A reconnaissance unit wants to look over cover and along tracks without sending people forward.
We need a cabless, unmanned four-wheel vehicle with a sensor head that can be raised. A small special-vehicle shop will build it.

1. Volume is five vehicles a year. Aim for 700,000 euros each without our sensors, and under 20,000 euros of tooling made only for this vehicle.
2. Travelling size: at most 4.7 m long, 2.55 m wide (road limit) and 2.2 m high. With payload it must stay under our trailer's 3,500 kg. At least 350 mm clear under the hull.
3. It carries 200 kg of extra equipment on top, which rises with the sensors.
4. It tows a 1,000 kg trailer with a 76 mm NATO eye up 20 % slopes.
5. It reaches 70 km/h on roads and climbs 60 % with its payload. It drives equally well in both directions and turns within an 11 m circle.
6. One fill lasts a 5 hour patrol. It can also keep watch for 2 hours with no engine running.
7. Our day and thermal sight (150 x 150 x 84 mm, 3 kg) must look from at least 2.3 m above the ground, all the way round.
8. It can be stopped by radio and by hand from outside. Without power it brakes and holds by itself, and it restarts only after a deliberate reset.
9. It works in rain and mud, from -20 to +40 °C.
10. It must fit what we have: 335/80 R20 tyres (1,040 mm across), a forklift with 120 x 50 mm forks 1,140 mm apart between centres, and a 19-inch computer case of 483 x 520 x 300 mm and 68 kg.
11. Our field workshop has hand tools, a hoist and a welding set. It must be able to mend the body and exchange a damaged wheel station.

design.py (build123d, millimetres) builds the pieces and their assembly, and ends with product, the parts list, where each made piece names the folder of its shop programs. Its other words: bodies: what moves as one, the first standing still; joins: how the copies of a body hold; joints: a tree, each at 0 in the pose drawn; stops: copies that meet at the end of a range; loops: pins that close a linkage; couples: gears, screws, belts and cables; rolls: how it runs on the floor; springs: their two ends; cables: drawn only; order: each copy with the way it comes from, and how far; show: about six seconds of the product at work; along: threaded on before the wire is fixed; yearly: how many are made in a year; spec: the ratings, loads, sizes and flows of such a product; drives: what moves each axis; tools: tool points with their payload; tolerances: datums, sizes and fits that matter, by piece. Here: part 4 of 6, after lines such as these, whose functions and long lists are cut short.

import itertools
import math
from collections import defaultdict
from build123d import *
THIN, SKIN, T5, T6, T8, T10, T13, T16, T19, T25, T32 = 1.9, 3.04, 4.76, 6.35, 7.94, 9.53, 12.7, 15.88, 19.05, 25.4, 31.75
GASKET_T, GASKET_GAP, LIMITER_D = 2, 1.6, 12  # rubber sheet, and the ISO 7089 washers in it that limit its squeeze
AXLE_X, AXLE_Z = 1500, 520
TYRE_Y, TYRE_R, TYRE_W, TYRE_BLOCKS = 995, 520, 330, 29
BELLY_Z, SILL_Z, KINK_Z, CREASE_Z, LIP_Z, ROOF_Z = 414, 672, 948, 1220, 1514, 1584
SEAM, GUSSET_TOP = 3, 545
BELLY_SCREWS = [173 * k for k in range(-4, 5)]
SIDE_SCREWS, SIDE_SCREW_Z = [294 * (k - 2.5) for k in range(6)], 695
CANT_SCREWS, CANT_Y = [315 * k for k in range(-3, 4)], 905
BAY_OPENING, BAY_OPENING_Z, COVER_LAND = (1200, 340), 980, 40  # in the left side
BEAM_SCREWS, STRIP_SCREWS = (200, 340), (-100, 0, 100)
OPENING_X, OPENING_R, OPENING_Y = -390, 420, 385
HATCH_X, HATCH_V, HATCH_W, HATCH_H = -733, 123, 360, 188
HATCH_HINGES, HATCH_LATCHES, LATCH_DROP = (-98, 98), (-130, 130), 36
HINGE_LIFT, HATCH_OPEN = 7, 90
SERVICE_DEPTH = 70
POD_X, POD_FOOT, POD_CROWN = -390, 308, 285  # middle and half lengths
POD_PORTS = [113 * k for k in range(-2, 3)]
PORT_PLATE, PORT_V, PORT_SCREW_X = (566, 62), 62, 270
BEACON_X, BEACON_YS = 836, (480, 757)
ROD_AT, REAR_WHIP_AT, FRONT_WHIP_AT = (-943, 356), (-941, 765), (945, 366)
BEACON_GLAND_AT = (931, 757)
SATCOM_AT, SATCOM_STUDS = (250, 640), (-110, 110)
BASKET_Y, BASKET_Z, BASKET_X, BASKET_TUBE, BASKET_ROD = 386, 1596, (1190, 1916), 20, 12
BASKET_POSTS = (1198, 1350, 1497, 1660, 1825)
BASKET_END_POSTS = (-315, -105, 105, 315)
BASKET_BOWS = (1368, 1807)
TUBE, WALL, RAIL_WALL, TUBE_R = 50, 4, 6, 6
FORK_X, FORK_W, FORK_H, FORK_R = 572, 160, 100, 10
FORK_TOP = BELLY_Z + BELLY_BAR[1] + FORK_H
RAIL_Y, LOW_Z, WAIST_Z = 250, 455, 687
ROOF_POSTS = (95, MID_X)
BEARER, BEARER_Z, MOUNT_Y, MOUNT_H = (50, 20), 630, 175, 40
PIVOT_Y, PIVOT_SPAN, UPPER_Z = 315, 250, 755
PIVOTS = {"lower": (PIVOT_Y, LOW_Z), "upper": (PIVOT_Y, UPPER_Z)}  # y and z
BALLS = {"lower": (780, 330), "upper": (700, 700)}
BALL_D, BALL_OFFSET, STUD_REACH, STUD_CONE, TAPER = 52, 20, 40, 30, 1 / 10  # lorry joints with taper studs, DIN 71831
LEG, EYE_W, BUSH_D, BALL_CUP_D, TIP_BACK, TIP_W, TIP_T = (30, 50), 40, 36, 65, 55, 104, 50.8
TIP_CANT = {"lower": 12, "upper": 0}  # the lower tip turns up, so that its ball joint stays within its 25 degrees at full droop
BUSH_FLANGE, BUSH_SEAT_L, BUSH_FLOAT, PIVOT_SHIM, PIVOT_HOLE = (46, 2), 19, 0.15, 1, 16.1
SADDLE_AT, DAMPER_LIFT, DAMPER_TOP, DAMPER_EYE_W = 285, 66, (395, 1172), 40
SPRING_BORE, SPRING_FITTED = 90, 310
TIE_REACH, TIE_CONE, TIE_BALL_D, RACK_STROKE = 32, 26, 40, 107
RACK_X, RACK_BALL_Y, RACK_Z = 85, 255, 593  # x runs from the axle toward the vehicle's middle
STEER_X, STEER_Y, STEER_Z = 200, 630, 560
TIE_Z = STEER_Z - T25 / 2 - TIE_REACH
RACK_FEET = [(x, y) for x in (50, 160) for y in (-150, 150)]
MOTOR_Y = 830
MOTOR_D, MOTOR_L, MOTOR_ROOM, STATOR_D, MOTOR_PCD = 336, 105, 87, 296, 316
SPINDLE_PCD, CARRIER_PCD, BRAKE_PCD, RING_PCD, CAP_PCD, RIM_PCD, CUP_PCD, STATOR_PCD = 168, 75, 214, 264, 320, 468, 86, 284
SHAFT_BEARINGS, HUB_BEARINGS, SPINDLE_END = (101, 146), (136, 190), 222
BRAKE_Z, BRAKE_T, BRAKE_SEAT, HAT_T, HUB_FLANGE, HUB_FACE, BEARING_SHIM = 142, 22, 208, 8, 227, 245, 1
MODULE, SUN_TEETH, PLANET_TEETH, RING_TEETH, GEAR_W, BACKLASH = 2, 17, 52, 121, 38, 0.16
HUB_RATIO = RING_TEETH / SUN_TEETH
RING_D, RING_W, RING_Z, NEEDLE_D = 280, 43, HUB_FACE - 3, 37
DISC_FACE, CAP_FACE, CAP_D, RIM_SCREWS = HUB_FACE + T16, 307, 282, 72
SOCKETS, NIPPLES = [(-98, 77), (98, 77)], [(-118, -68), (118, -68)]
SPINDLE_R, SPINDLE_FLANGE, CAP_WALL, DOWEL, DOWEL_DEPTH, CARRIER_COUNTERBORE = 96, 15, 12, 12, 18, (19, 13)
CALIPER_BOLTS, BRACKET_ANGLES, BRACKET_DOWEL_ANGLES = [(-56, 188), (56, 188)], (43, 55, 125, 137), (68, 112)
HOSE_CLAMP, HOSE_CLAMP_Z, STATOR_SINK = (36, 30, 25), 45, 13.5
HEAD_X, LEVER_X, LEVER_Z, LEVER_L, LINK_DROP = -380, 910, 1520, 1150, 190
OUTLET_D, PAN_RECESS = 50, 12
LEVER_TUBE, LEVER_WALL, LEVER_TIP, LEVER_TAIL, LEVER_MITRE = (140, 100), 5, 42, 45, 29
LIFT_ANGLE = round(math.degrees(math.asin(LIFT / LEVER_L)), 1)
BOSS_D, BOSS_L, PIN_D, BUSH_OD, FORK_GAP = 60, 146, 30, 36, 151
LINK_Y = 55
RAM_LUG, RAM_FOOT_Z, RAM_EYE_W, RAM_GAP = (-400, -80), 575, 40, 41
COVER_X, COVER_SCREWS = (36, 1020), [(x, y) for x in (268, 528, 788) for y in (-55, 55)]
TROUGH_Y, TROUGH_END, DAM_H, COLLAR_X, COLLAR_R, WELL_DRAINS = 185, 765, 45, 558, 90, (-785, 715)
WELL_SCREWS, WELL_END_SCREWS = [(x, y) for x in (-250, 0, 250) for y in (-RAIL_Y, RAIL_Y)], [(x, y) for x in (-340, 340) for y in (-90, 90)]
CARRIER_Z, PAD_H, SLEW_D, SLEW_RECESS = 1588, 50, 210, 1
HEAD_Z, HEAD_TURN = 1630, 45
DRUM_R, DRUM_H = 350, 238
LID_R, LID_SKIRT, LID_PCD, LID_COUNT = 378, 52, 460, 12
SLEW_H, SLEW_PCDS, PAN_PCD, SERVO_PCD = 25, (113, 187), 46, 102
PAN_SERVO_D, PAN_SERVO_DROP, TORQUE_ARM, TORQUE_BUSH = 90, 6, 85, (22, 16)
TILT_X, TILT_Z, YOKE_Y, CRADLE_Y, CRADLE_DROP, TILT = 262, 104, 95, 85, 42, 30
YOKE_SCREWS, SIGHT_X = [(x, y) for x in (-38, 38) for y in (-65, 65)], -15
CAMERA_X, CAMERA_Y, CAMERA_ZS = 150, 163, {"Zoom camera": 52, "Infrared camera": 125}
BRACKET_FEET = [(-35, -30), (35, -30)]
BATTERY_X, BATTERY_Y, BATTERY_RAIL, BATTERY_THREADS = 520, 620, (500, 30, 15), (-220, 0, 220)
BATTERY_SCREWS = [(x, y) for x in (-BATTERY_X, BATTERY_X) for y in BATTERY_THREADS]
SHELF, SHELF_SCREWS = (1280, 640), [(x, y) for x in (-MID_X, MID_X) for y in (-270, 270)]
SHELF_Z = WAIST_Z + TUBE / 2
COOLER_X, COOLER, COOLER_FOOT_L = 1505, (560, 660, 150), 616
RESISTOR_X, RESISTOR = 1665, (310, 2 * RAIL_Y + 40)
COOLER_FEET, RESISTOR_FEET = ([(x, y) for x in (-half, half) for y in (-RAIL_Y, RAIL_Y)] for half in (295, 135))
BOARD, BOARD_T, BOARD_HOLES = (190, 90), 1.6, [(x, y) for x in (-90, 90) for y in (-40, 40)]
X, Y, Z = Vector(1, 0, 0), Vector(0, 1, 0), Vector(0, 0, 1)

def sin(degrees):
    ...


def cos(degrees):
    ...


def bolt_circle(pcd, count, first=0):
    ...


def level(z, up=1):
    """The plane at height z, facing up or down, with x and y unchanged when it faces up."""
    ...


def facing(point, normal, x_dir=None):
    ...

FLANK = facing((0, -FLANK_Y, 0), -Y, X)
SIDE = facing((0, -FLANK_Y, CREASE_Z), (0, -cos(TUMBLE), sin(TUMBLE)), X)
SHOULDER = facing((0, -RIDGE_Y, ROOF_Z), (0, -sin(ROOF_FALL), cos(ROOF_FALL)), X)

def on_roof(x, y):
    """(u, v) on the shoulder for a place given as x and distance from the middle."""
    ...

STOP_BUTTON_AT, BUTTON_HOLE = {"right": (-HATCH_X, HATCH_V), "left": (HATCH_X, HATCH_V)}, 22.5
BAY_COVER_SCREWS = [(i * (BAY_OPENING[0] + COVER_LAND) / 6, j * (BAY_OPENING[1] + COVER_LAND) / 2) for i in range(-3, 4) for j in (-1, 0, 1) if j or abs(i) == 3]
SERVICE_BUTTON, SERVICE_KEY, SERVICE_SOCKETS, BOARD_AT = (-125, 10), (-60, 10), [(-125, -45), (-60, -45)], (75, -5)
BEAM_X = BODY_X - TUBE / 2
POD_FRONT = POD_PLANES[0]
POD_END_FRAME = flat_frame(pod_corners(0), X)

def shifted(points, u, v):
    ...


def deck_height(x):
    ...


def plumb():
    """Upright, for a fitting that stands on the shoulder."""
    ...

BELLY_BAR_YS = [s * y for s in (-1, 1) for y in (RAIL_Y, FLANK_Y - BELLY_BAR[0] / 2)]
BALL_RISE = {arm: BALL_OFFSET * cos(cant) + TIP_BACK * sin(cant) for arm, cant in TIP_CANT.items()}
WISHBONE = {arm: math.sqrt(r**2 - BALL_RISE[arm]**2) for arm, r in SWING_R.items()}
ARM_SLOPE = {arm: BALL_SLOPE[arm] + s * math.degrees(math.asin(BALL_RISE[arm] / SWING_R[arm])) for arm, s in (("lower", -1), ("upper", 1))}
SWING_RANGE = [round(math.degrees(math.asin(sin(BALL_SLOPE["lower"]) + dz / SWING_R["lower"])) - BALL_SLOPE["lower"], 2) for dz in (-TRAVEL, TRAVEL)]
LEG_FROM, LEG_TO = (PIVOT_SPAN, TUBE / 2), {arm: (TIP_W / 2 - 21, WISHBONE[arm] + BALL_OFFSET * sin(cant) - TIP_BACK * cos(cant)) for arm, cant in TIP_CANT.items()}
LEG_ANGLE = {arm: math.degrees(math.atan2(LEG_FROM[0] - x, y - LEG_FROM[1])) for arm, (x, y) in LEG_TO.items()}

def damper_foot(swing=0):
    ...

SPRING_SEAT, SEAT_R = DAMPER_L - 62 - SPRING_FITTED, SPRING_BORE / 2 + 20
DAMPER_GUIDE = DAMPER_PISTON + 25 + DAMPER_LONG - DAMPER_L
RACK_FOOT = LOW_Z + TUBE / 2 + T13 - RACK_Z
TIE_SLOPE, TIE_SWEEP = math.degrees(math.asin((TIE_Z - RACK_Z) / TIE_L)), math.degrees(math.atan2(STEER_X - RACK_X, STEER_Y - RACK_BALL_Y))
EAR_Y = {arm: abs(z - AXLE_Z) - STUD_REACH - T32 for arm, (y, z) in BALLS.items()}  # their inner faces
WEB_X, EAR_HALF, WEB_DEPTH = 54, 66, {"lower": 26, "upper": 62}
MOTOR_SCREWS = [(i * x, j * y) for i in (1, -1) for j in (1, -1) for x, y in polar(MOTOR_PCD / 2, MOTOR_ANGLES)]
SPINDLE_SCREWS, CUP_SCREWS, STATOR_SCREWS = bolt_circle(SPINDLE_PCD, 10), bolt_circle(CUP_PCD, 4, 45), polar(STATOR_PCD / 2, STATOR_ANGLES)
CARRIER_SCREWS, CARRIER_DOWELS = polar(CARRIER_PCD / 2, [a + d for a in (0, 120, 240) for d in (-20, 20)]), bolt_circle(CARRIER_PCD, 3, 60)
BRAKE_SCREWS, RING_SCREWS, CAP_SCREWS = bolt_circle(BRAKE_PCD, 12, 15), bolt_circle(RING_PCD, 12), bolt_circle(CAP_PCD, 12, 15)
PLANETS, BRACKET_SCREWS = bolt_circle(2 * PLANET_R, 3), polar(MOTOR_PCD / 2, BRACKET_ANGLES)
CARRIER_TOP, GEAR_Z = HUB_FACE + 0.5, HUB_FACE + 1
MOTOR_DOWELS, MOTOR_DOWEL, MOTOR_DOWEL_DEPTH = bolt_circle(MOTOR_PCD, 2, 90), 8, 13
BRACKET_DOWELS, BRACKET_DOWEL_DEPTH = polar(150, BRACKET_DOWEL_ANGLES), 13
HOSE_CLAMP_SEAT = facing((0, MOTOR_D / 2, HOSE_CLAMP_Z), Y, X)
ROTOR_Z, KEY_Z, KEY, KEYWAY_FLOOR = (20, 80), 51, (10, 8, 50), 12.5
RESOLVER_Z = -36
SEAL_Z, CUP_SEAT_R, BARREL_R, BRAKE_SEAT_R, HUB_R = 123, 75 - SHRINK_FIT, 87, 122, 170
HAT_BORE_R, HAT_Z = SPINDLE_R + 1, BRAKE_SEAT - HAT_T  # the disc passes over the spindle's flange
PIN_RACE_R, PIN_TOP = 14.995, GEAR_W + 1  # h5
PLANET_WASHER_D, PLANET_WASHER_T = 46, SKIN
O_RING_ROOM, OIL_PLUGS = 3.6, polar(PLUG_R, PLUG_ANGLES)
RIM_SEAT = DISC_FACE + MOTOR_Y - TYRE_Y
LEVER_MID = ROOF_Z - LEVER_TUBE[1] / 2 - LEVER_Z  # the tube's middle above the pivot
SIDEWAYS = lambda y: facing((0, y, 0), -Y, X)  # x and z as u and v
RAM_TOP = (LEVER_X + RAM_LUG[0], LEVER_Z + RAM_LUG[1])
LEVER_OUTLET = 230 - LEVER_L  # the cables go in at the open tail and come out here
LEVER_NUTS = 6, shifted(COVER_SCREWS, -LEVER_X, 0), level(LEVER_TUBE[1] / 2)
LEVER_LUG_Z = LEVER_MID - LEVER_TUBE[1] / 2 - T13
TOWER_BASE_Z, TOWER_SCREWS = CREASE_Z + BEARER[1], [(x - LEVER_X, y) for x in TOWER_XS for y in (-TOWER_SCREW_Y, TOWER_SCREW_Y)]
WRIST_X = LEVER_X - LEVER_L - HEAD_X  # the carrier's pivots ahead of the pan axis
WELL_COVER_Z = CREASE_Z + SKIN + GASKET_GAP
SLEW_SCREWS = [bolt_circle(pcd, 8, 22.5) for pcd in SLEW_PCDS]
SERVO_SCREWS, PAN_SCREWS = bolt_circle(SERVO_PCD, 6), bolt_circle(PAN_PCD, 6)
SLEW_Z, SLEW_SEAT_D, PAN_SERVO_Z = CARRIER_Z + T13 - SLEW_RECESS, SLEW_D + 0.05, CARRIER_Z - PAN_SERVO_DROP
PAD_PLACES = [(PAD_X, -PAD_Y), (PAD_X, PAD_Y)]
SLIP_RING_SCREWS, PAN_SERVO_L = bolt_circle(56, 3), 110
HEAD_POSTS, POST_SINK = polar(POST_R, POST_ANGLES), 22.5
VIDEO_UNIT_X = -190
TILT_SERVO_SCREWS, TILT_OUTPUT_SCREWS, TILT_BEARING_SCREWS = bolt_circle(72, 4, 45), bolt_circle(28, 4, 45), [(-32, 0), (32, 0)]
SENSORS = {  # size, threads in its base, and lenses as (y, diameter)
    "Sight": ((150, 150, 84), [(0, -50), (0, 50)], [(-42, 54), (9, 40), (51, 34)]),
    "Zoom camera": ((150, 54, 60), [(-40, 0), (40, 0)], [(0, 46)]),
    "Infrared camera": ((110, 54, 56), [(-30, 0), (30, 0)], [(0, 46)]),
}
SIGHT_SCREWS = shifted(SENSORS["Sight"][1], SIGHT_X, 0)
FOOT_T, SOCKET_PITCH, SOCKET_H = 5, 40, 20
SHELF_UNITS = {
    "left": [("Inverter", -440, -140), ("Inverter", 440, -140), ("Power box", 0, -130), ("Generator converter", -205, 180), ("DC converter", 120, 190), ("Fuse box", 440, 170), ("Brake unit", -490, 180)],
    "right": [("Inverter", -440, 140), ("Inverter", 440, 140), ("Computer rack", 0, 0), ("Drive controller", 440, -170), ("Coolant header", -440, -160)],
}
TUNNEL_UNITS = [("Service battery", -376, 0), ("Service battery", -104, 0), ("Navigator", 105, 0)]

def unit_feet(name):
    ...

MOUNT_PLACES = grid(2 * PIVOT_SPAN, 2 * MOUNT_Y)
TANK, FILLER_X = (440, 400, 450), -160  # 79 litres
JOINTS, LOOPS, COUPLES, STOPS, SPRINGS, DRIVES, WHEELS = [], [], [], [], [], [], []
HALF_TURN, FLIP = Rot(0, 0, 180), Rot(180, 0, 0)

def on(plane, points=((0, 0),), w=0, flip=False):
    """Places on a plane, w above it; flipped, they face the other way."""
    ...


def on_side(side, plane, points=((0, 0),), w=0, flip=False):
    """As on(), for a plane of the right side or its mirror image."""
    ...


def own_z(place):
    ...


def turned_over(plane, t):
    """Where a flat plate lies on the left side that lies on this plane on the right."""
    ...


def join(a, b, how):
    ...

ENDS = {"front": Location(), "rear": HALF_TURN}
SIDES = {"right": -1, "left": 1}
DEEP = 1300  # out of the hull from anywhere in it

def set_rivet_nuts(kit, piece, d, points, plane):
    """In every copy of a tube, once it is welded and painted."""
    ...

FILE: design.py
def wishbone(kit, name, which):
    """A welded wishbone with its bushes and ball joint; the upper one is shorter, has its tip turned over, and carries a saddle."""
    upper = which == "upper"
    arm = kit.aside(Pos(0, *PIVOTS[which]) * Rot(ARM_SLOPE[which], 0, 0), f"{name} {which} arm")
    over = Rot(0, 180 if upper else 0, 0)
    ball = over * Pos(0, WISHBONE[which], BALL_RISE[which]) * Rot(TIP_CANT[which], 0, 0)
    tip = arm.put("Wishbone tip", ball * Pos(0, 0, -BALL_OFFSET))
    legs, eyes = [], {}
    for s in (-1, 1):
        heading = Vector(-s * sin(LEG_ANGLE[which]), cos(LEG_ANGLE[which]), 0)
        leg = "Upper wishbone leg" if upper else "Wishbone leg" if s > 0 else "Mirrored wishbone leg"
        legs.append(arm.put(leg, facing((s * LEG_FROM[0], LEG_FROM[1], 0), heading.cross(Z) * -s, heading).location, -Y, weld=[tip]))
        eyes[s] = arm.put("Wishbone eye", Pos(s * PIVOT_SPAN, 0, 0) * Rot(0, 90 * s, 0), -Y, weld=legs[-1:])
    if upper:
        saddle = arm.put("Saddle", Pos(0, SADDLE_AT, LEG[1] / 2), weld=legs)
        arm.put("Damper lug", [facing((x, SADDLE_AT, LEG[1] / 2 + T10), X, Y).location for x in (-DAMPER_EYE_W / 2 - T8, DAMPER_EYE_W / 2)], Z, weld=[saddle])
    for (s, eye), way in itertools.product(eyes.items(), (-1, 1)):
        face = Pos(s * PIVOT_SPAN + way * EYE_W / 2, 0, 0) * Rot(0, 90 * way, 0)
        outer = arm.place("Bush outer", face)
        arm.step([outer, arm.place("Bush inner", face, "hull")], X * way, 70)
        join(outer, eye, "press")
    cup = arm.place("Ball joint cup", ball)
    stud = kit.place("Ball joint stud", Pos(0, *BALLS[which]) * over, f"{name} upright")
    arm.step([cup, stud], own_z(ball), 80)
    join(cup, tip, "press")
    return arm


def bolt_wishbone(kit, which):
    """The bushes go into their forks with room to spare; shims, chosen to suit, then fill it."""
    for s in (-1, 1):
        kit.put("Pivot shim", [Pos(s * PIVOT_SPAN + x, *PIVOTS[which]) * Rot(0, 90, 0) for x in (-TUBE / 2, TUBE / 2 - PIVOT_SHIM)], [Z * 60, Y * 300] if which == "upper" else [Z * -150])
        cross_bolt(kit, s * PIVOT_SPAN, *PIVOTS[which], TUBE + 2 * T8, -s, 90)


def cross_bolt(kit, x, y, z, grip, way, length, body=None):
    """An M16 bolt along x with its lock nut; it goes in from that way."""
    along = lambda s: Pos(x + s * grip / 2, y, z) * Rot(0, 90 * s, 0)
    kit.put(f"Hex bolt M16x{length}", along(way), travel=length + 15, body=body)
    kit.put("Lock nut M16", along(-way), travel=35, body=body)


HUB_PLACE = facing((0, MOTOR_Y, AXLE_Z), Y, -X).location

def hub_drive(corner, name, hand):
    """Hub, bearings, gears, brake, motor and upright, built on the bench from the cap inward."""
    fixed, wheel, rotor = f"{name} upright", f"{name} wheel", f"{name} rotor"
    kit = corner.aside(HUB_PLACE, fixed)
    at = lambda z, flip=False: on(Plane.XY, w=z, flip=flip)[0]
    hub = kit.put("Hub", body=wheel)

    def wheel_bearing(place, way):
        cup = kit.place("Wheel bearing cup", place, wheel)
        kit.step([cup, kit.place("Wheel bearing cone", place)], way, 100)
        join(cup, hub, "press")

    wheel_bearing(at(HUB_BEARINGS[0]), -Z)
    kit.put("Hub seal", at(SEAL_Z), -Z, 40, wheel, press=[hub])
    spindle = kit.put("Spindle", Location(), -Z, 130)
    kit.put("Cone spacer")
    kit.put("Bearing shim", at(HUB_BEARINGS[1] - BEARING_SHIM))
    wheel_bearing(at(SPINDLE_END, True), Z)
    kit.put("Dowel 12x36", on(Plane.XY, CARRIER_DOWELS, SPINDLE_END - 17), travel=60, press=[spindle])
    frame = kit.aside()
    carrier = frame.put("Planet carrier")
    frame.put("Planet pin", on(Plane.XY, PLANETS, CARRIER_TOP), travel=40, press=[carrier])
    kit.fit(f"{name} carrier", frame, Z, 60)
    kit.put("Cap screw M12x35", on(Plane.XY, CARRIER_SCREWS, CARRIER_TOP - CARRIER_COUNTERBORE[1]), travel=60)
    planets = []
    for k, (x, y) in enumerate(PLANETS):
        angle, body = 120 * k, f"{name} planet {k + 1}"
        gear = kit.aside(Pos(x, y, 0), body)
        planets.append(gear.put("Planet", Pos(0, 0, GEAR_Z) * Rot(0, 0, angle + 180 - (180 - SUN_TEETH * angle) / PLANET_TEETH)))
        gear.put("Needle bearing", at(GEAR_Z), travel=50, press=planets[-1:])
        kit.fit(body, gear, Z, 80)
        kit.joint(body, "hinge", fixed, body, (x, y, GEAR_Z + GEAR_W / 2), Z)
    kit.put("Planet washer", on(Plane.XY, PLANETS, CARRIER_TOP + PIN_TOP), travel=20)
    kit.put("Button screw M8x16", on(Plane.XY, PLANETS, CARRIER_TOP + PIN_TOP + PLANET_WASHER_T), travel=30)
    ring_gear = kit.put("Ring gear", at(RING_Z), travel=60, body=wheel, glue=[hub])
    kit.put("Cap screw M8x35", on(Plane.XY, RING_SCREWS, HUB_FLANGE, True), travel=140, body=wheel)
    kit.put("Wheel disc", at(HUB_FACE), travel=60, body=wheel)
    lid = kit.aside(body=wheel)
    cap = lid.put("Hub cap")
    lid.put("Cap O-ring", at(DISC_FACE + O_RING_ROOM / 2), -Z, 40, press=[cap])
    kit.fit(f"{name} cap", lid, Z, 50)
    kit.put("Cap screw M10x50", on(Plane.XY, CAP_SCREWS, HUB_FLANGE, True), travel=190, body=wheel)
    kit.put("Oil plug", on(Plane.XY, OIL_PLUGS, CAP_FACE - 0.5), travel=20, body=wheel)
    kit.put("Brake disc", Location(), -Z, 130, wheel)
    kit.put("Cap screw M10x25", on(Plane.XY, BRAKE_SCREWS, HAT_Z, True), travel=130, body=wheel)

    spinning = kit.aside(body=rotor)
    shaft = spinning.put("Sun shaft")
    for z, way in zip(SHAFT_BEARINGS, (-Z, Z)):
        rings = [spinning.place("Shaft bearing inner", at(z)), spinning.place("Shaft bearing outer", at(z), fixed)]
        spinning.step(rings, way, 170)
        join(rings[0], shaft, "press")
        join(rings[1], spindle, "press")
    kit.fit(f"{name} shaft", spinning, -Z, 200)
    shell = kit.aside()
    housing = shell.put("Motor housing", glue=[spindle])
    shell.put("Dowel 8x24", on(Plane.XY, MOTOR_DOWELS, -12), -Z, 30, press=[housing])
    shell.put("Shaft seal", at(MOTOR_ROOM), -Z, 110, press=[housing])
    stator = shell.put("Stator", Location(), -Z, 100)
    shell.put("Countersunk screw M6x35", on(Plane.XY, STATOR_SCREWS, MOTOR_L), travel=45)
    shell.put("Dowel 12x24", on(Plane.XY, BRACKET_DOWELS, MOTOR_L - 12), travel=30, press=[housing])
    shell.put("Caliper bracket", at(MOTOR_L), travel=30)
    shell.put("Cap screw M10x30", on(Plane.XY, BRACKET_SCREWS, MOTOR_L + T13), travel=45)
    kit.fit(f"{name} housing", shell, -Z, 170)
    kit.put("Cap screw M12x30", on(Plane.XY, SPINDLE_SCREWS, MOTOR_ROOM, True), travel=170)
    kit.put("Rotor key", Location(), [X * 12, Z * -130], body=rotor)
    magnets = kit.put("Rotor", Location(), -Z, 130, rotor, press=[shaft])
    kit.put("Shaft nut", at(ROTOR_Z[0] - 7), -Z, 80, rotor)
    kit.put("Resolver rotor", at(RESOLVER_Z + 1), -Z, 30, rotor, glue=[shaft])

    upright = kit.aside()
    plate = upright.put("Upright plate", at(-T19), glue=[housing])
    back = lambda y, s=1: facing((0, y, -T19), Y * s, X * s).location  # y of the plate's frame points inward
    ears = [upright.put(piece, back(s * EAR_Y[arm], s), -Z, weld=[plate]) for piece, arm, s in (("Upright ear", "lower", -1), ("Upper upright ear", "upper", 1))]
    webs = upright.put("Upright web", [facing((x, 0, -T19), -X, Y).location for x in (WEB_X + T10, -WEB_X)], -Z, weld=[plate, *ears])
    upright.put("Steering arm" if hand > 0 else "Mirrored steering arm", back(STEER_Z - AXLE_Z + T25 / 2, -1), -Z, weld=[plate, webs[hand > 0]])
    kit.fit(f"{name} upright", upright, -Z, 70)
    kit.put("Cap screw M10x40", on(Plane.XY, MOTOR_SCREWS, -T19, True), travel=130)
    sensor = kit.aside()
    cup = sensor.put("Resolver cup", glue=[plate])
    sensor.put("Resolver stator", at(RESOLVER_Z), travel=30, glue=[cup])
    kit.fit(f"{name} resolver", sensor, -Z, 100)
    kit.put("Cap screw M5x16", on(Plane.XY, CUP_SCREWS, -T19 - 6, True), travel=100)
    kit.put("Motor socket", on(Plane.XY, SOCKETS, -T19, True), travel=40)
    kit.put("Coolant nipple", on(Plane.XY, NIPPLES, -T19, True), travel=50)
    kit.put("Brake caliper", Location(), Y, 150)
    kit.put("Cap screw M16x35", on(Plane.XY, CALIPER_BOLTS, MOTOR_L, True), travel=60)
    kit.put("Hose clamp", HOSE_CLAMP_SEAT.location, travel=30)
    kit.put("Cap screw M6x35", on(HOSE_CLAMP_SEAT, w=HOSE_CLAMP[2]), travel=45)

    kit.joint(wheel, "hinge", fixed, wheel, (0, 0, TYRE_Y - MOTOR_Y), Z if corner.way(Y)[1] > 0 else -Z)
    kit.joint(rotor, "hinge", fixed, rotor, (0, 0, SHAFT_BEARINGS[1]), Z)
    sense = 1 if corner.way(Y)[1] > 0 else -1
    COUPLES.extend({"follows": f"{name} planet {k + 1}", "drive": wheel, "ratio": sense * RING_TEETH / PLANET_TEETH, "between": [gear, ring_gear]} for k, gear in enumerate(planets))
    COUPLES.append({"follows": rotor, "drive": f"{name} planet 1", "ratio": -PLANET_TEETH / SUN_TEETH, "between": [shaft, planets[0]]})
    DRIVES.append({"joint": wheel, "by": [stator, magnets], "rated": round(200 * HUB_RATIO * 0.97), "peak": round(420 * HUB_RATIO * 0.97), "speed": 2450, "brake": True})
    return kit


CORNERS = {}


def build_axle(kit, end):
    """Rack, wishbones, hub drives and dampers of one axle."""
    axle = kit.aside(ENDS[end])
    axle.steps = kit.steps
    rack = f"{end} rack"
    seat = Pos(AXLE_X - RACK_X, 0, RACK_Z)
    unit = [axle.place("Rack housing", seat), axle.place("Rack bar", seat, rack)]
    axle.joint(f"{end} steering", "slide", "hull", rack, seat.position, Y, range=[-RACK_STROKE, RACK_STROKE])
    DRIVES.append({"joint": f"{end} steering", "by": unit[:], "rated": 10000, "peak": 12000, "speed": 90, "brake": True})
    corners = {}
    for hand, turn in ((-1, Location()), (1, HALF_TURN)):  # hand: the side of the corner on which its steering arm lies
        corner = axle.aside(Pos(AXLE_X, 0, 0) * turn)
        corner.steps = kit.steps
        name = f"{end} {'left' if corner.way(Y)[1] > 0 else 'right'}"
        corners[name] = CORNERS[name] = corner, hand
        unit.append(corner.place("Tie rod", Pos(hand * RACK_X, RACK_BALL_Y, RACK_Z) * Rot(0, 0, -hand * TIE_SWEEP) * Rot(TIE_SLOPE, 0, 0), f"{name} tie rod"))
        unit.append(corner.place("Tie rod stud", Pos(hand * STEER_X, STEER_Y, TIE_Z), f"{name} upright"))
    axle.step(unit, [Z * 25, X * 35, Y * 1200])
    axle.put("Cap screw M10x25", [seat * p for p in on(Plane.XY, RACK_FEET, RACK_FOOT + 12)], travel=800)
    for name, (corner, hand) in corners.items():
        lower, upper, upright, tie, tube, rod = (f"{name} {part}" for part in ("lower arm", "upper arm", "upright", "tie rod", "damper", "damper rod"))
        inner_ball, outer_ball = Vector(hand * RACK_X, RACK_BALL_Y, RACK_Z), Vector(hand * STEER_X, STEER_Y, TIE_Z)
        corner.fit(lower, wishbone(corner, name, "lower"), [Y * 60, Z * -150, Y * 500])
        bolt_wishbone(corner, "lower")
        corner.fit(f"{name} hub drive", hub_drive(corner, name, hand), [Z * 70, Y * 350])
        corner.put("Lock nut M24x1.5", Pos(0, BALLS["lower"][0], AXLE_Z - EAR_Y["lower"]), [Z * 35, Y * -150], body=upright)
        corner.put("Lock nut M20x1.5", Pos(hand * STEER_X, STEER_Y, STEER_Z + T25 / 2), Z, 35, upright)
        corner.fit(upper, wishbone(corner, name, "upper"), [Z * 200, Y * 600])
        bolt_wishbone(corner, "upper")
        corner.put("Lock nut M24x1.5", Pos(0, BALLS["upper"][0], AXLE_Z + EAR_Y["upper"]) * FLIP, [Z * -35, Y * -150], body=upright)
        foot, top = Vector(0, *damper_foot()), Vector(0, *DAMPER_TOP)
        strut = corner.aside(facing(foot, top - foot, X).location, tube)
        halves = [strut.place("Damper tube"), strut.place("Damper rod", body=rod)]
        strut.step(halves, Z, 100)
        spring = strut.put("Road spring" if end == "front" else "Rear road spring", Pos(0, 0, SPRING_SEAT), travel=450)
        strut.put("Spring seat", Pos(0, 0, SPRING_SEAT + SPRING_FITTED), body=rod)
        corner.fit(tube, strut, Y + Z * 0.6, 400)
        cross_bolt(corner, *foot, DAMPER_EYE_W + 2 * T8, 1, 80, upper)
        cross_bolt(corner, *top, DAMPER_EYE_W + 2 * T8, 1, 80)

        corner.joint(f"{name} suspension", "hinge", "hull", lower, (0, PIVOT_Y, LOW_Z), X, range=SWING_RANGE)
        corner.joint(f"{name} kingpin", "ball", lower, upright, (0, *BALLS["lower"]), (Vector(0, *BALLS["upper"]) - Vector(0, *BALLS["lower"])).normalized())
        corner.joint(upper, "hinge", "hull", upper, (0, PIVOT_Y, UPPER_Z), X)
        corner.loop(upper, upright, (0, *BALLS["upper"]), Z, type="ball")
        corner.joint(tie, "ball", rack, tie, inner_ball, (outer_ball - inner_ball).normalized())
        corner.loop(tie, upright, outer_ball, Z, type="ball")
        corner.joint(tube, "hinge", upper, tube, foot, X)
        strut.joint(rod, "slide", tube, rod, (0, 0, DAMPER_GUIDE), Z)
        corner.loop(rod, "hull", top, X)
        STOPS.extend({"joint": f"{name} suspension", "at": at, "between": halves} for at in SWING_RANGE)
        SPRINGS.append({"copy": spring, "from": [tube, strut.point(0, 0, SPRING_SEAT)], "to": [rod, strut.point(0, 0, SPRING_SEAT + SPRING_FITTED)]})


def fit_wheels(kit):
    for name, (corner, hand) in CORNERS.items():
        wheel = corner.aside(facing((0, TYRE_Y, AXLE_Z), Y, -X).location, f"{name} wheel")
        wheel.steps = kit.steps
        pair = [wheel.place("Rim"), wheel.place("Tyre")]
        wheel.step(pair, Z, 400)
        wheel.put("Rim screw M6x25", on(Plane.XY, bolt_circle(RIM_PCD, RIM_SCREWS), RIM_SEAT + 10), travel=100)
        WHEELS.append([f"{name} wheel", pair[1]])


def fit_unit(kit, name, x, y, z, way):
    kit.put(name, Pos(x, y, z), way)
    kit.put("Cap screw M6x12", on(level(z + FOOT_T), shifted(unit_feet(name), x, y)), way)


def fit_equipment(kit):
    for name, x, y in TUNNEL_UNITS:
        fit_unit(kit, name, x, y, LOW_Z + TUBE / 2 + T6, [Z * DEEP])
    for side, s in SIDES.items():
        over_sill = [Z * 330, Y * (s * DEEP)]
        kit.put("Battery pack", Pos(0, s * BATTERY_Y, FORK_TOP + BATTERY_RAIL[2]) * Rot(0, 0, 90 - 90 * s), over_sill)
        kit.put("Cap screw M8x20", on(level(FORK_TOP + BATTERY_RAIL[2] + 8), shifted(BATTERY_SCREWS, 0, s * BATTERY_Y)), over_sill)
        kit.put(side.capitalize() + " shelf", Pos(0, s * BATTERY_Y, SHELF_Z), over_sill)
        kit.put("Cap screw M6x20", on(level(SHELF_Z + T6), shifted(SHELF_SCREWS, 0, s * BATTERY_Y)), over_sill)
        for name, x, y in SHELF_UNITS[side]:
            fit_unit(kit, name, x, s * BATTERY_Y + y, SHELF_Z + T6, [Z * 380, Y * (s * DEEP)])
    for end, turn in ENDS.items():
        bay = kit.aside(turn * Pos(AXLE_X, 0, BEARER_Z + MOUNT_H))
        bay.steps = kit.steps
        bay.put("Rubber mount", on(level(-MOUNT_H), MOUNT_PLACES), travel=700)
        if end == "rear":
            bay.put("Generator set", HALF_TURN, travel=700)
        else:
            tank = bay.aside(Pos(0, 0, T10 + SKIN))
            trough = tank.put("Tank floor")
            top = tank.put("Tank top", travel=500, weld=[trough])
            for s in (-1, 1):
                tank.put("Tank end", facing((s * (TANK[0] + SKIN) / 2 - SKIN / 2, 0, 0), X, Y).location, X * s, weld=[trough, top])
            tank.put("Tank foot", [t * Pos(PIVOT_SPAN, 0, -T10 - SKIN) for t in ENDS.values()], -Z, 30, weld=[trough])
            tank.put("Filler", Pos(FILLER_X, 0, TANK[2] + SKIN), travel=TANK[2] + 10, weld=[top])
            bay.fit("tank", tank, Z, 700)
        bay.put("Lock nut M10", on(level(10 if end == "rear" else T10), MOUNT_PLACES), [Z * 30, X * -100, Z * -500] if end == "rear" else Z, 30)
        piece, x, feet = ("Cooler", COOLER_X, COOLER_FEET) if end == "rear" else ("Brake resistor", RESISTOR_X, RESISTOR_FEET)
        kit.put(piece, turn * Pos(x, 0, CREASE_Z), travel=400)
        kit.put("Cap screw M6x12", [turn * p for p in on(level(CREASE_Z + FOOT_T), shifted(feet, x, 0))], travel=400)


def press_bushes(kit, pivots, bosses):
    for x, part in zip(pivots, bosses):
        for s in (-1, 1):
            kit.put("Pivot bush", Pos(x, s * BOSS_L / 2, 0) * Rot(-90 * s, 0, 0), travel=50, press=[part])


def cross_pin(kit, piece, x, z, grip, thread, body=None):
    kit.put(piece, Pos(x, grip / 2, z) * Rot(-90, 0, 0), [Y * (grip + 75), Z * 900] if body else None, grip + 40, body)
    for name, off in ((f"Washer M{thread}", 0), ("Lock nut M20x1.5" if thread == 20 else f"Lock nut M{thread}", 3)):
        kit.put(name, Pos(x, -grip / 2 - off, z) * Rot(90, 0, 0), travel=40, body=body)


def fit_cover(kit, name, face, screws, travel):
    """A cover on a face, with its self-adhesive gasket; the screws draw it down onto the washers that the gasket holds."""
    lid = kit.aside(face * Pos(0, 0, GASKET_GAP))
    cover = lid.put(name + " cover")
    gasket = lid.put(name + " gasket", Pos(0, 0, -GASKET_T), -Z, 20, glue=[cover])
    lid.put("Washer M6", on(Plane.XY, screws, -GASKET_GAP), -Z, 10, press=[gasket])
    kit.fit(name.lower() + " cover", lid, own_z(face), travel)


def fit_well(kit):
    well = kit.aside(Pos(0, 0, CREASE_Z + SKIN))
    floor = well.put("Well floor", Pos(OPENING_X, 0, -SKIN))
    wall = well.put("Well wall", Pos(OPENING_X, 0, 0), weld=[floor])
    sides = well.put("Trough wall", [SIDEWAYS(y).location for y in (-TROUGH_Y, TROUGH_Y + THIN)], Z, 400, weld=[floor, wall])
    well.put("Trough dam", facing((TROUGH_END, 0, 0), X, Y).location, X, weld=[floor, *sides])
    well.put("Ram collar", Pos(COLLAR_X, 0, 0), weld=[floor])
    well.put("Drain spigot", on(level(-SKIN), [(x, 0) for x in WELL_DRAINS], flip=True), weld=[floor])
    well.put("Clinch nut M6", on(level(-SKIN), shifted(WELL_END_SCREWS, OPENING_X, 0), flip=True), travel=20, press=[floor])
    kit.fit("well", well, Z, 500)
    fit_cover(kit, "Well", Pos(OPENING_X, 0, CREASE_Z + SKIN), WELL_SCREWS + WELL_END_SCREWS, 500)
    kit.put("Cap screw M6x16", on(level(WELL_COVER_Z + SKIN), shifted(WELL_SCREWS + WELL_END_SCREWS, OPENING_X, 0)), travel=500)
    kit.put("Rest pad", on(level(WELL_COVER_Z + SKIN), PAD_PLACES), travel=500)


def fit_lever(kit):
    foot, top = Vector(FORK_X, 0, RAM_FOOT_Z), Vector(RAM_TOP[0], 0, RAM_TOP[1])
    seat = facing(foot, top - foot, Y.cross(top - foot)).location
    ram = [kit.place("Ram body", seat, "ram"), kit.place("Ram rod", seat, "ram rod")]
    kit.step(ram, Z, DEEP)
    cross_pin(kit, "Ram pin", foot.X, foot.Z, RAM_GAP + 2 * T13, 16)
    fit_well(kit)

    towers = kit.aside(Pos(LEVER_X, 0, 0))
    base = towers.put("Tower base", Pos(0, 0, TOWER_BASE_Z))
    towers.put("Lever tower", [Pos(0, y, LEVER_Z) * Rot(90, 0, 0) for y in (-FORK_GAP / 2, FORK_GAP / 2 + T13)], Z, weld=[base])
    kit.fit("towers", towers, Z, 400)
    kit.put("Cap screw M12x30", on(level(TOWER_BASE_Z + T13), shifted(TOWER_SCREWS, LEVER_X, 0)), travel=400)

    pivots, span = (0, -LEVER_L), FORK_GAP + 2 * T13
    link = kit.aside(Pos(LEVER_X, 0, LEVER_Z - LINK_DROP), "link")
    bosses = link.put("Pivot boss", [Pos(x, 0, 0) * Rot(90, 0, 0) for x in pivots])
    for s in (-1, 1):
        link.put("Level link", SIDEWAYS(s * (LINK_Y + T13 / 2) + T13 / 2).location, Y * s, 50, weld=bosses)
    press_bushes(link, pivots, bosses)
    kit.fit("link", link, Z, 400)
    cross_pin(kit, "Arm pin", LEVER_X, LEVER_Z - LINK_DROP, span, 20)

    lever = kit.aside(Pos(LEVER_X, 0, LEVER_Z), "lever")
    tube = lever.put("Lever tube", Pos(0, 0, LEVER_MID))
    bosses = lever.put("Pivot boss", [Pos(x, 0, 0) * Rot(90, 0, 0) for x in pivots], Y, 200, weld=[tube])
    doubler = lever.put("Lever doubler", Pos(RAM_LUG[0], 0, LEVER_LUG_Z), -Z, weld=[tube])
    lever.put("Lever lug", [Pos(RAM_LUG[0], y, LEVER_LUG_Z) * Rot(-90, 0, 0) for y in (RAM_GAP / 2, -RAM_GAP / 2 - T13)], -Z, weld=[doubler])
    set_rivet_nuts(lever, "Lever tube", *LEVER_NUTS)
    lever.put("Outlet grommet", Pos(LEVER_OUTLET, 0, LEVER_MID - LEVER_TUBE[1] / 2), -Z, 30)
    press_bushes(lever, pivots, bosses)
    kit.fit("lever", lever, Z, 250)
    cross_pin(kit, "Arm pin", LEVER_X, LEVER_Z, span, 20)
    cross_pin(kit, "Ram pin", top.X, top.Z, RAM_GAP + 2 * T13, 16, "lever")

    carrier = kit.aside(Pos(HEAD_X, 0, 0), "carrier")
    turning = carrier.aside(Pos(0, 0, HEAD_Z) * Rot(0, 0, HEAD_TURN), "head")
    turning.steps = carrier.steps
    plate = carrier.put("Carrier plate", Pos(0, 0, CARRIER_Z))
    carrier.put("Carrier cheek", [Pos(WRIST_X, y, LEVER_Z) * Rot(90, 0, 0) for y in (-FORK_GAP / 2, FORK_GAP / 2 + T13)], -Z, weld=[plate])
    drive = carrier.aside(Pos(0, 0, PAN_SERVO_Z))
    arm = drive.put("Torque arm")
    drive.put("Torque bush", Pos(-TORQUE_ARM, 0, PAN_SERVO_DROP - TORQUE_BUSH[1]), -Z, 30, press=[arm])
    servo = [drive.place("Pan servo case"), drive.place("Pan servo output", Rot(0, 0, HEAD_TURN), "head")]
    drive.step(servo, -Z, 40)
    drive.put("Cap screw M5x12", on(level(-8), SERVO_SCREWS, 0, True), travel=130)
    drive.put("Slip ring", Pos(0, 0, -PAN_SERVO_L), -Z, 40)
    drive.put("Cap screw M4x8", on(level(-PAN_SERVO_L - 3), SLIP_RING_SCREWS, 0, True), travel=80)
    carrier.fit("pan drive", drive, -Z, 350)
    carrier.put("Cap screw M8x25", Pos(-TORQUE_ARM, 0, CARRIER_Z - TORQUE_BUSH[1]) * FLIP, travel=350)
    carrier.step([carrier.place("Slewing ring outer", Pos(0, 0, SLEW_Z)), turning.place("Slewing ring inner", Pos(0, 0, SLEW_Z - HEAD_Z))], Z, 50)
    carrier.put("Cap screw M8x25", on(level(SLEW_Z + SLEW_H - 10), SLEW_SCREWS[1]), travel=50)
    turning.put("Pan hub", travel=60)
    turning.put("Cap screw M5x40", on(level(-PAN_RECESS), PAN_SCREWS), travel=60)
    kit.fit("carrier", carrier, Z, 450)
    for z in (LEVER_Z, LEVER_Z - LINK_DROP):
        cross_pin(kit, "Arm pin", HEAD_X + WRIST_X, z, span, 20, "carrier")

    wrist = LEVER_X - LEVER_L
    kit.joint("lift", "hinge", "hull", "lever", (LEVER_X, 0, LEVER_Z), Y, range=[0, LIFT_ANGLE])
    kit.joint("wrist", "hinge", "lever", "carrier", (wrist, 0, LEVER_Z), Y)
    kit.joint("link", "hinge", "hull", "link", (LEVER_X, 0, LEVER_Z - LINK_DROP), Y)
    kit.loop("link", "carrier", (wrist, 0, LEVER_Z - LINK_DROP), Y)
    kit.joint("ram swing", "hinge", "hull", "ram", foot, Y)
    kit.joint("ram stroke", "slide", "ram", "ram rod", (foot + top) / 2, (top - foot).normalized())
    kit.loop("ram rod", "lever", top, Y)
    kit.joint("pan", "hinge", "carrier", "head", (HEAD_X, 0, SLEW_Z + SLEW_H / 2), Z)
    DRIVES.append({"joint": "lift", "by": ram, "rated": 6200, "peak": 6200, "speed": 4, "brake": True})
    DRIVES.append({"joint": "pan", "by": servo, "rated": 39, "peak": 70, "speed": 60, "brake": True})


def fit_head(kit):
    head = kit.aside(Pos(HEAD_X, 0, HEAD_Z) * Rot(0, 0, HEAD_TURN), "head")
    drum = head.aside()
    floor = drum.put("Drum floor")
    drum.put("Drum wall", weld=[floor])
    drum.put("Head post", on(level(T10), HEAD_POSTS), travel=260)
    drum.put("Countersunk screw M10x30", on(Plane.XY, HEAD_POSTS, 0, True), travel=40)
    fit_unit(drum, "Video encoder", VIDEO_UNIT_X, 0, T10, [Z * 260])
    for side, s in SIDES.items():
        bracket, seat = drum.aside(Pos(CAMERA_X, s * CAMERA_Y, T10)), Rot(0, 0, 90 - 90 * s)
        bracket.put("Camera bracket", seat)
        for name, z in CAMERA_ZS.items():
            web = facing((0, 0, z), Y * s, X)
            bracket.put(name, web.location, travel=30)
            bracket.put("Cap screw M5x12", on(web, SENSORS[name][1], -T5, True), travel=60)
        drum.fit(f"{side} head cameras", bracket, Z, 260)
        bracket.steps = drum.steps
        bracket.put("Cap screw M6x12", [seat * p for p in on(level(T5), BRACKET_FEET)], travel=260)

    tilt = head.aside(Pos(TILT_X, 0, TILT_Z))
    tilt.put("Yoke")
    tilt.put("Cradle", travel=150, body="cradle")
    left, right = facing((0, -YOKE_Y - T6, 0), Y, X), facing((0, YOKE_Y + T6, 0), Y, X)
    servo = [tilt.place("Tilt servo case", left.location), tilt.place("Tilt servo output", left.location, "cradle")]
    tilt.step(servo, -Y, 40)
    tilt.put("Cap screw M5x14", on(left, TILT_SERVO_SCREWS, -8, True), travel=100)
    tilt.put("Cap screw M4x14", on(left, TILT_OUTPUT_SCREWS, YOKE_Y + T6 - CRADLE_Y), [Y * 20, Z * 100], body="cradle")
    trunnion = tilt.put("Trunnion", on(right, w=CRADLE_Y + T5 - YOKE_Y - T6)[0], travel=40, body="cradle")
    tilt.put("Cap screw M8x16", on(right, w=CRADLE_Y - YOKE_Y - T6, flip=True)[0], [Y * -22, Z * 100], body="cradle")
    bearing = [tilt.place("Flange bearing housing", right.location), tilt.place("Flange bearing ring", right.location, "cradle")]
    tilt.step(bearing, Y, 40)
    join(bearing[1], trunnion, "press")
    tilt.put("Cap screw M6x12", on(right, TILT_BEARING_SCREWS, 6), travel=40)
    tilt.put("Sight", Pos(SIGHT_X, 0, -CRADLE_DROP), travel=130, body="cradle")
    tilt.put("Cap screw M5x12", on(level(-CRADLE_DROP - T5), SIGHT_SCREWS, 0, True), travel=90, body="cradle")
    drum.fit("tilt", tilt, Z, 260)
    drum.put("Cap screw M6x16", on(Plane.XY, shifted(YOKE_SCREWS, TILT_X, 0), 0, True), travel=30)
    head.steps = kit.steps
    head.fit("drum", drum, Z, 100)
    head.put("Cap screw M8x30", on(level(T10), SLEW_SCREWS[0]), travel=280)
    head.put("Gland", Pos(0, 0, T10), travel=260)
    head.put("Lid ring", Pos(0, 0, DRUM_H), travel=30)
    head.put("Countersunk screw M10x30", on(level(DRUM_H + T10), HEAD_POSTS), travel=40)
    head.put("Drum lid", Pos(0, 0, DRUM_H + T10), travel=80)
    head.put("Button screw M6x12", on(level(DRUM_H + T10 + THIN), bolt_circle(LID_PCD, LID_COUNT)), travel=30)
    tilt.joint("tilt", "hinge", "head", "cradle", (0, 0, 0), -Y, range=[-TILT, TILT])
    DRIVES.append({"joint": "tilt", "by": servo, "rated": 11, "peak": 28, "speed": 40, "brake": True})


def stem(kit, piece, places, nut, t=SKIN, way=lambda places: None):
    """Fittings whose stems pass through a sheet, t thick, with a nut behind it."""
    copies, seats = kit.put(piece, places, travel=40), [p * Pos(0, 0, -t) * FLIP for p in places]
    kit.put(nut, seats, way(seats), 22)
    return copies


def through_floor(places, first=None):
    """The way into a hood, by the opening in its floor."""
    middle = sum((p.position for p in places), Vector()) / len(places)
    moves = [first or own_z(places[0]) * 22, Y * -middle.Y, X * (COOLER_X - middle.X), Z * -600]
    return [move for move in moves if move.length > 1]


def hang_door(kit, piece, height, hinges, latches, open_by, skin, ledge, way):
    """A flush door with weld-on hinges on its -y edge, and cam latches that reach under the ledge on the other."""
    body, pin = piece.lower(), (-(height + SEAM) / 2, SKIN + HINGE_LIFT)
    leaf = kit.aside(body=body)
    door = leaf.put(piece)
    for x in hinges:
        halves = [leaf.place(piece + " hinge leaf", Pos(x, *pin)), leaf.place(piece + " hinge pin", Pos(x, *pin), "hull")]
        leaf.step(halves, Z, 30)
        join(halves[0], door, "weld")
        join(halves[1], skin, "weld")
    kit.fit(body, leaf, Z, 40)
    after, cams = {}, []
    for k, x in enumerate(latches):
        name, at = f"{body} latch {k + 1}", Pos(x, height / 2 - LATCH_DROP, 0)
        pair = [kit.place("Latch body", at, body), kit.place("Latch cam", at, name)]
        kit.step(pair, [Z * -25, *way(x)])
        kit.put("Thin nut M12", at * Pos(0, 0, SKIN), travel=20, body=body)
        kit.joint(name, "hinge", body, name, at.position, Z * (1 if x > 0 else -1), holds_by=pair)
        after[name] = 90
        cams.append(pair[1])
    kit.joint(body, "hinge", "hull", body, (0, *pin), X, range=[0, open_by], after=after, holds_by=[cams[0], ledge])
    STOPS.extend([{"joint": body, "at": 0, "between": [door, ledge]}, {"joint": body, "at": open_by, "between": [door, skin if open_by > 180 else halves[1]]}])


def fit_hatch(side_kit, panel):
    kit = side_kit.aside(on(SIDE, [(HATCH_X, HATCH_V)])[0])
    kit.steps = side_kit.steps
    frame = kit.put("Hatch frame", Pos(0, 0, -SKIN), -Z, 30, weld=[panel])
    box = kit.put("Service box", Pos(0, 0, -SKIN), -Z, 30, weld=[frame])
    back = level(-SKIN - SERVICE_DEPTH)
    board = on(back, [BOARD_AT])[0] * Rot(0, 180, 0)
    kit.put("Standoff", [board * p for p in on(Plane.XY, BOARD_HOLES)], press=[box])
    kit.put("Stop board", board * Pos(0, 0, 12))
    kit.put("Button screw M3x6", [board * p for p in on(level(12 + BOARD_T), BOARD_HOLES)])
    for piece, places in (("Reset button", [SERVICE_BUTTON]), ("Key switch", [SERVICE_KEY]), ("Service socket", SERVICE_SOCKETS)):
        kit.put(piece, on(back, places), travel=130)
        kit.put("Panel nut", on(back, places, -SKIN, True), travel=50)
    hang_door(kit, "Hatch", HATCH_H, HATCH_HINGES, HATCH_LATCHES, HATCH_OPEN, panel, frame, lambda x: [Y * 100])

def fit_centre_body(kit):
    kit.put("Belly plate", Pos(0, 0, BELLY_Z - T5), -Z, 50)
    kit.put("Cap screw M8x14", on(level(BELLY_Z - T5), [(x, y) for x in BELLY_SCREWS for y in BELLY_BAR_YS], 0, True), travel=30)
    for side, s in SIDES.items():
        wall = kit.aside()
        panel = wall.put(side.capitalize() + " side panel")
        wall.put("Stop button", on_side(side, SIDE, [STOP_BUTTON_AT[side]], SKIN), travel=60)
        wall.put("Panel nut", on_side(side, SIDE, [STOP_BUTTON_AT[side]], 0, True), travel=50)
        if side == "right":
            fit_hatch(wall, panel)
        else:
            screws = lambda w, flip=False: on_side(side, FLANK, shifted(BAY_COVER_SCREWS, 0, BAY_OPENING_Z), w, flip)
            wall.put("Clinch nut M6", screws(0, True), travel=20, press=[panel])
            fit_cover(wall, "Bay", on_side(side, FLANK, [(0, BAY_OPENING_Z)], SKIN)[0], BAY_COVER_SCREWS, 20)
            wall.put("Button screw M6x12", screws(2 * SKIN + GASKET_GAP), travel=20)
        kit.fit(f"{side} side", wall, Y * s + Z * 0.1, 250)
        kit.put("Button screw M6x16", on_side(side, FLANK, [(x, SIDE_SCREW_Z) for x in SIDE_SCREWS], SKIN), travel=30)

        roof = kit.aside()
        sheet = roof.put(side.capitalize() + " roof")
        pod = roof.aside(Pos(POD_X, 0, 0) * (HALF_TURN if side == "left" else Location()))
        pod.steps = roof.steps
        shell = pod.put("Pod shell", way=Z, weld=[sheet])
        pod.put("Pod end", [POD_END_FRAME.location, HALF_TURN * turned_over(POD_END_FRAME, SKIN)], Z, 120, weld=[sheet, shell])
        ports = pod.aside(on(POD_FRONT, [(0, PORT_V)], SKIN)[0])
        ports.put("Port plate")
        ports.put("Wide camera", on(level(THIN), [(x, 0) for x in POD_PORTS]), travel=60)
        ports.put("Camera nut", on(level(-6), [(x, 0) for x in POD_PORTS]), -Z, 60)
        pod.fit(f"{side} cameras", ports, POD_FRONT.z_dir, 80)
        pod.put("Tapping screw 4.2x9.5", on(POD_FRONT, [(-PORT_SCREW_X, PORT_V), (PORT_SCREW_X, PORT_V)], SKIN + THIN), travel=30)
        flat, slope = (lambda *p: on(level(ROOF_Z + SKIN), [(x, s * y) for x, y in p])), (lambda *p: on_side(side, SHOULDER, [on_roof(*q) for q in p], SKIN))
        stem(roof, "Rod antenna", flat(ROD_AT), "Thin nut M12")
        stem(roof, "Short whip", flat(FRONT_WHIP_AT), "Thin nut M12")
        stem(roof, "Long whip", slope(REAR_WHIP_AT), "Thin nut M12")
        for y, colour in zip(BEACON_YS, ("Red" if side == "right" else "Green", "Amber")):
            at = slope((BEACON_X, y))[0]
            base = stem(roof, "Beacon base", [at], "Thin nut M12")
            roof.put(colour + " beacon", at * plumb().offset(55).location, snap=base)
        if side == "right":
            roof.put("Gland", slope(BEACON_GLAND_AT), travel=30)
            roof.put("Gland nut", [p * Pos(0, 0, -SKIN) * FLIP for p in slope(BEACON_GLAND_AT)], travel=22)
        else:
            roof.put("Satellite antenna", slope(SATCOM_AT), travel=30)
            roof.put("Thin nut M12", [p * Pos(0, 0, -SKIN) * FLIP for p in slope(*((SATCOM_AT[0] + x, SATCOM_AT[1]) for x in SATCOM_STUDS))], travel=22)
        kit.fit(f"{side} roof", roof, Z, 150)
        kit.put("Button screw M6x20", slope(*((x, CANT_Y) for x in CANT_SCREWS)), travel=30)
        kit.put("Button screw M6x16", flat(*((x, y) for x in (-BEAM_X, BEAM_X) for y in BEAM_SCREWS)), travel=30)
        kit.put("Button screw M6x12", flat(*((x, RAIL_Y) for x in ROOF_POSTS)), travel=30)
    for end, x in (("Front", BEAM_X), ("Rear", -BEAM_X)):
        kit.put(end + " roof strip", Pos(0, 0, ROOF_Z), travel=80)
        kit.put("Button screw M6x16", on(level(ROOF_Z + SKIN), [(x, y) for y in STRIP_SCREWS]), travel=80)
    kit.put("Lever cover", Pos(0, 0, ROOF_Z), travel=80, body="lever")
    kit.put("Button screw M6x16", on(level(ROOF_Z + SKIN), COVER_SCREWS), travel=80, body="lever")


def weld_basket(hood, deck):
    posts = {}
    for k, x in enumerate(BASKET_POSTS):
        posts[x] = hood.put(f"Basket post {'ABCDE'[k]}", [Pos(x, s * BASKET_Y, deck_height(x)) for s in (-1, 1)], Z, 50, weld=[deck])
    ends = hood.put("Basket end post", [Pos(BASKET_X[1], y, deck_height(BASKET_X[1])) for y in BASKET_END_POSTS], Z, 50, weld=[deck])
    for k, s in enumerate((-1, 1)):
        inner = SIDEWAYS(s * (BASKET_Y - (BASKET_ROD + THIN) / 2) + THIN / 2)
        hood.put("Basket mesh", on(inner, [(sum(BASKET_BOWS) / 2, BASKET_Z - BASKET_TUBE / 2 - 1)])[0], Z, 150, weld=[posts[x][k] for x in BASKET_POSTS[2:4]])
    rail = hood.put("Basket rail", Pos(0, 0, BASKET_Z), Z, 50, weld=[*ends, *itertools.chain(*posts.values())])
    for name, x in zip(("Shallow", "Deep"), BASKET_BOWS):
        hood.put(name + " basket bow", Pos(x, 0, BASKET_Z), Z, 150, weld=[rail])
    hood.put("Tube plug", [Pos(BASKET_X[0], s * BASKET_Y, BASKET_Z) * Rot(0, -90, 0) for s in (-1, 1)], travel=20, press=[rail])


LAMPS = defaultdict(list)  # and wipers, by hood and side
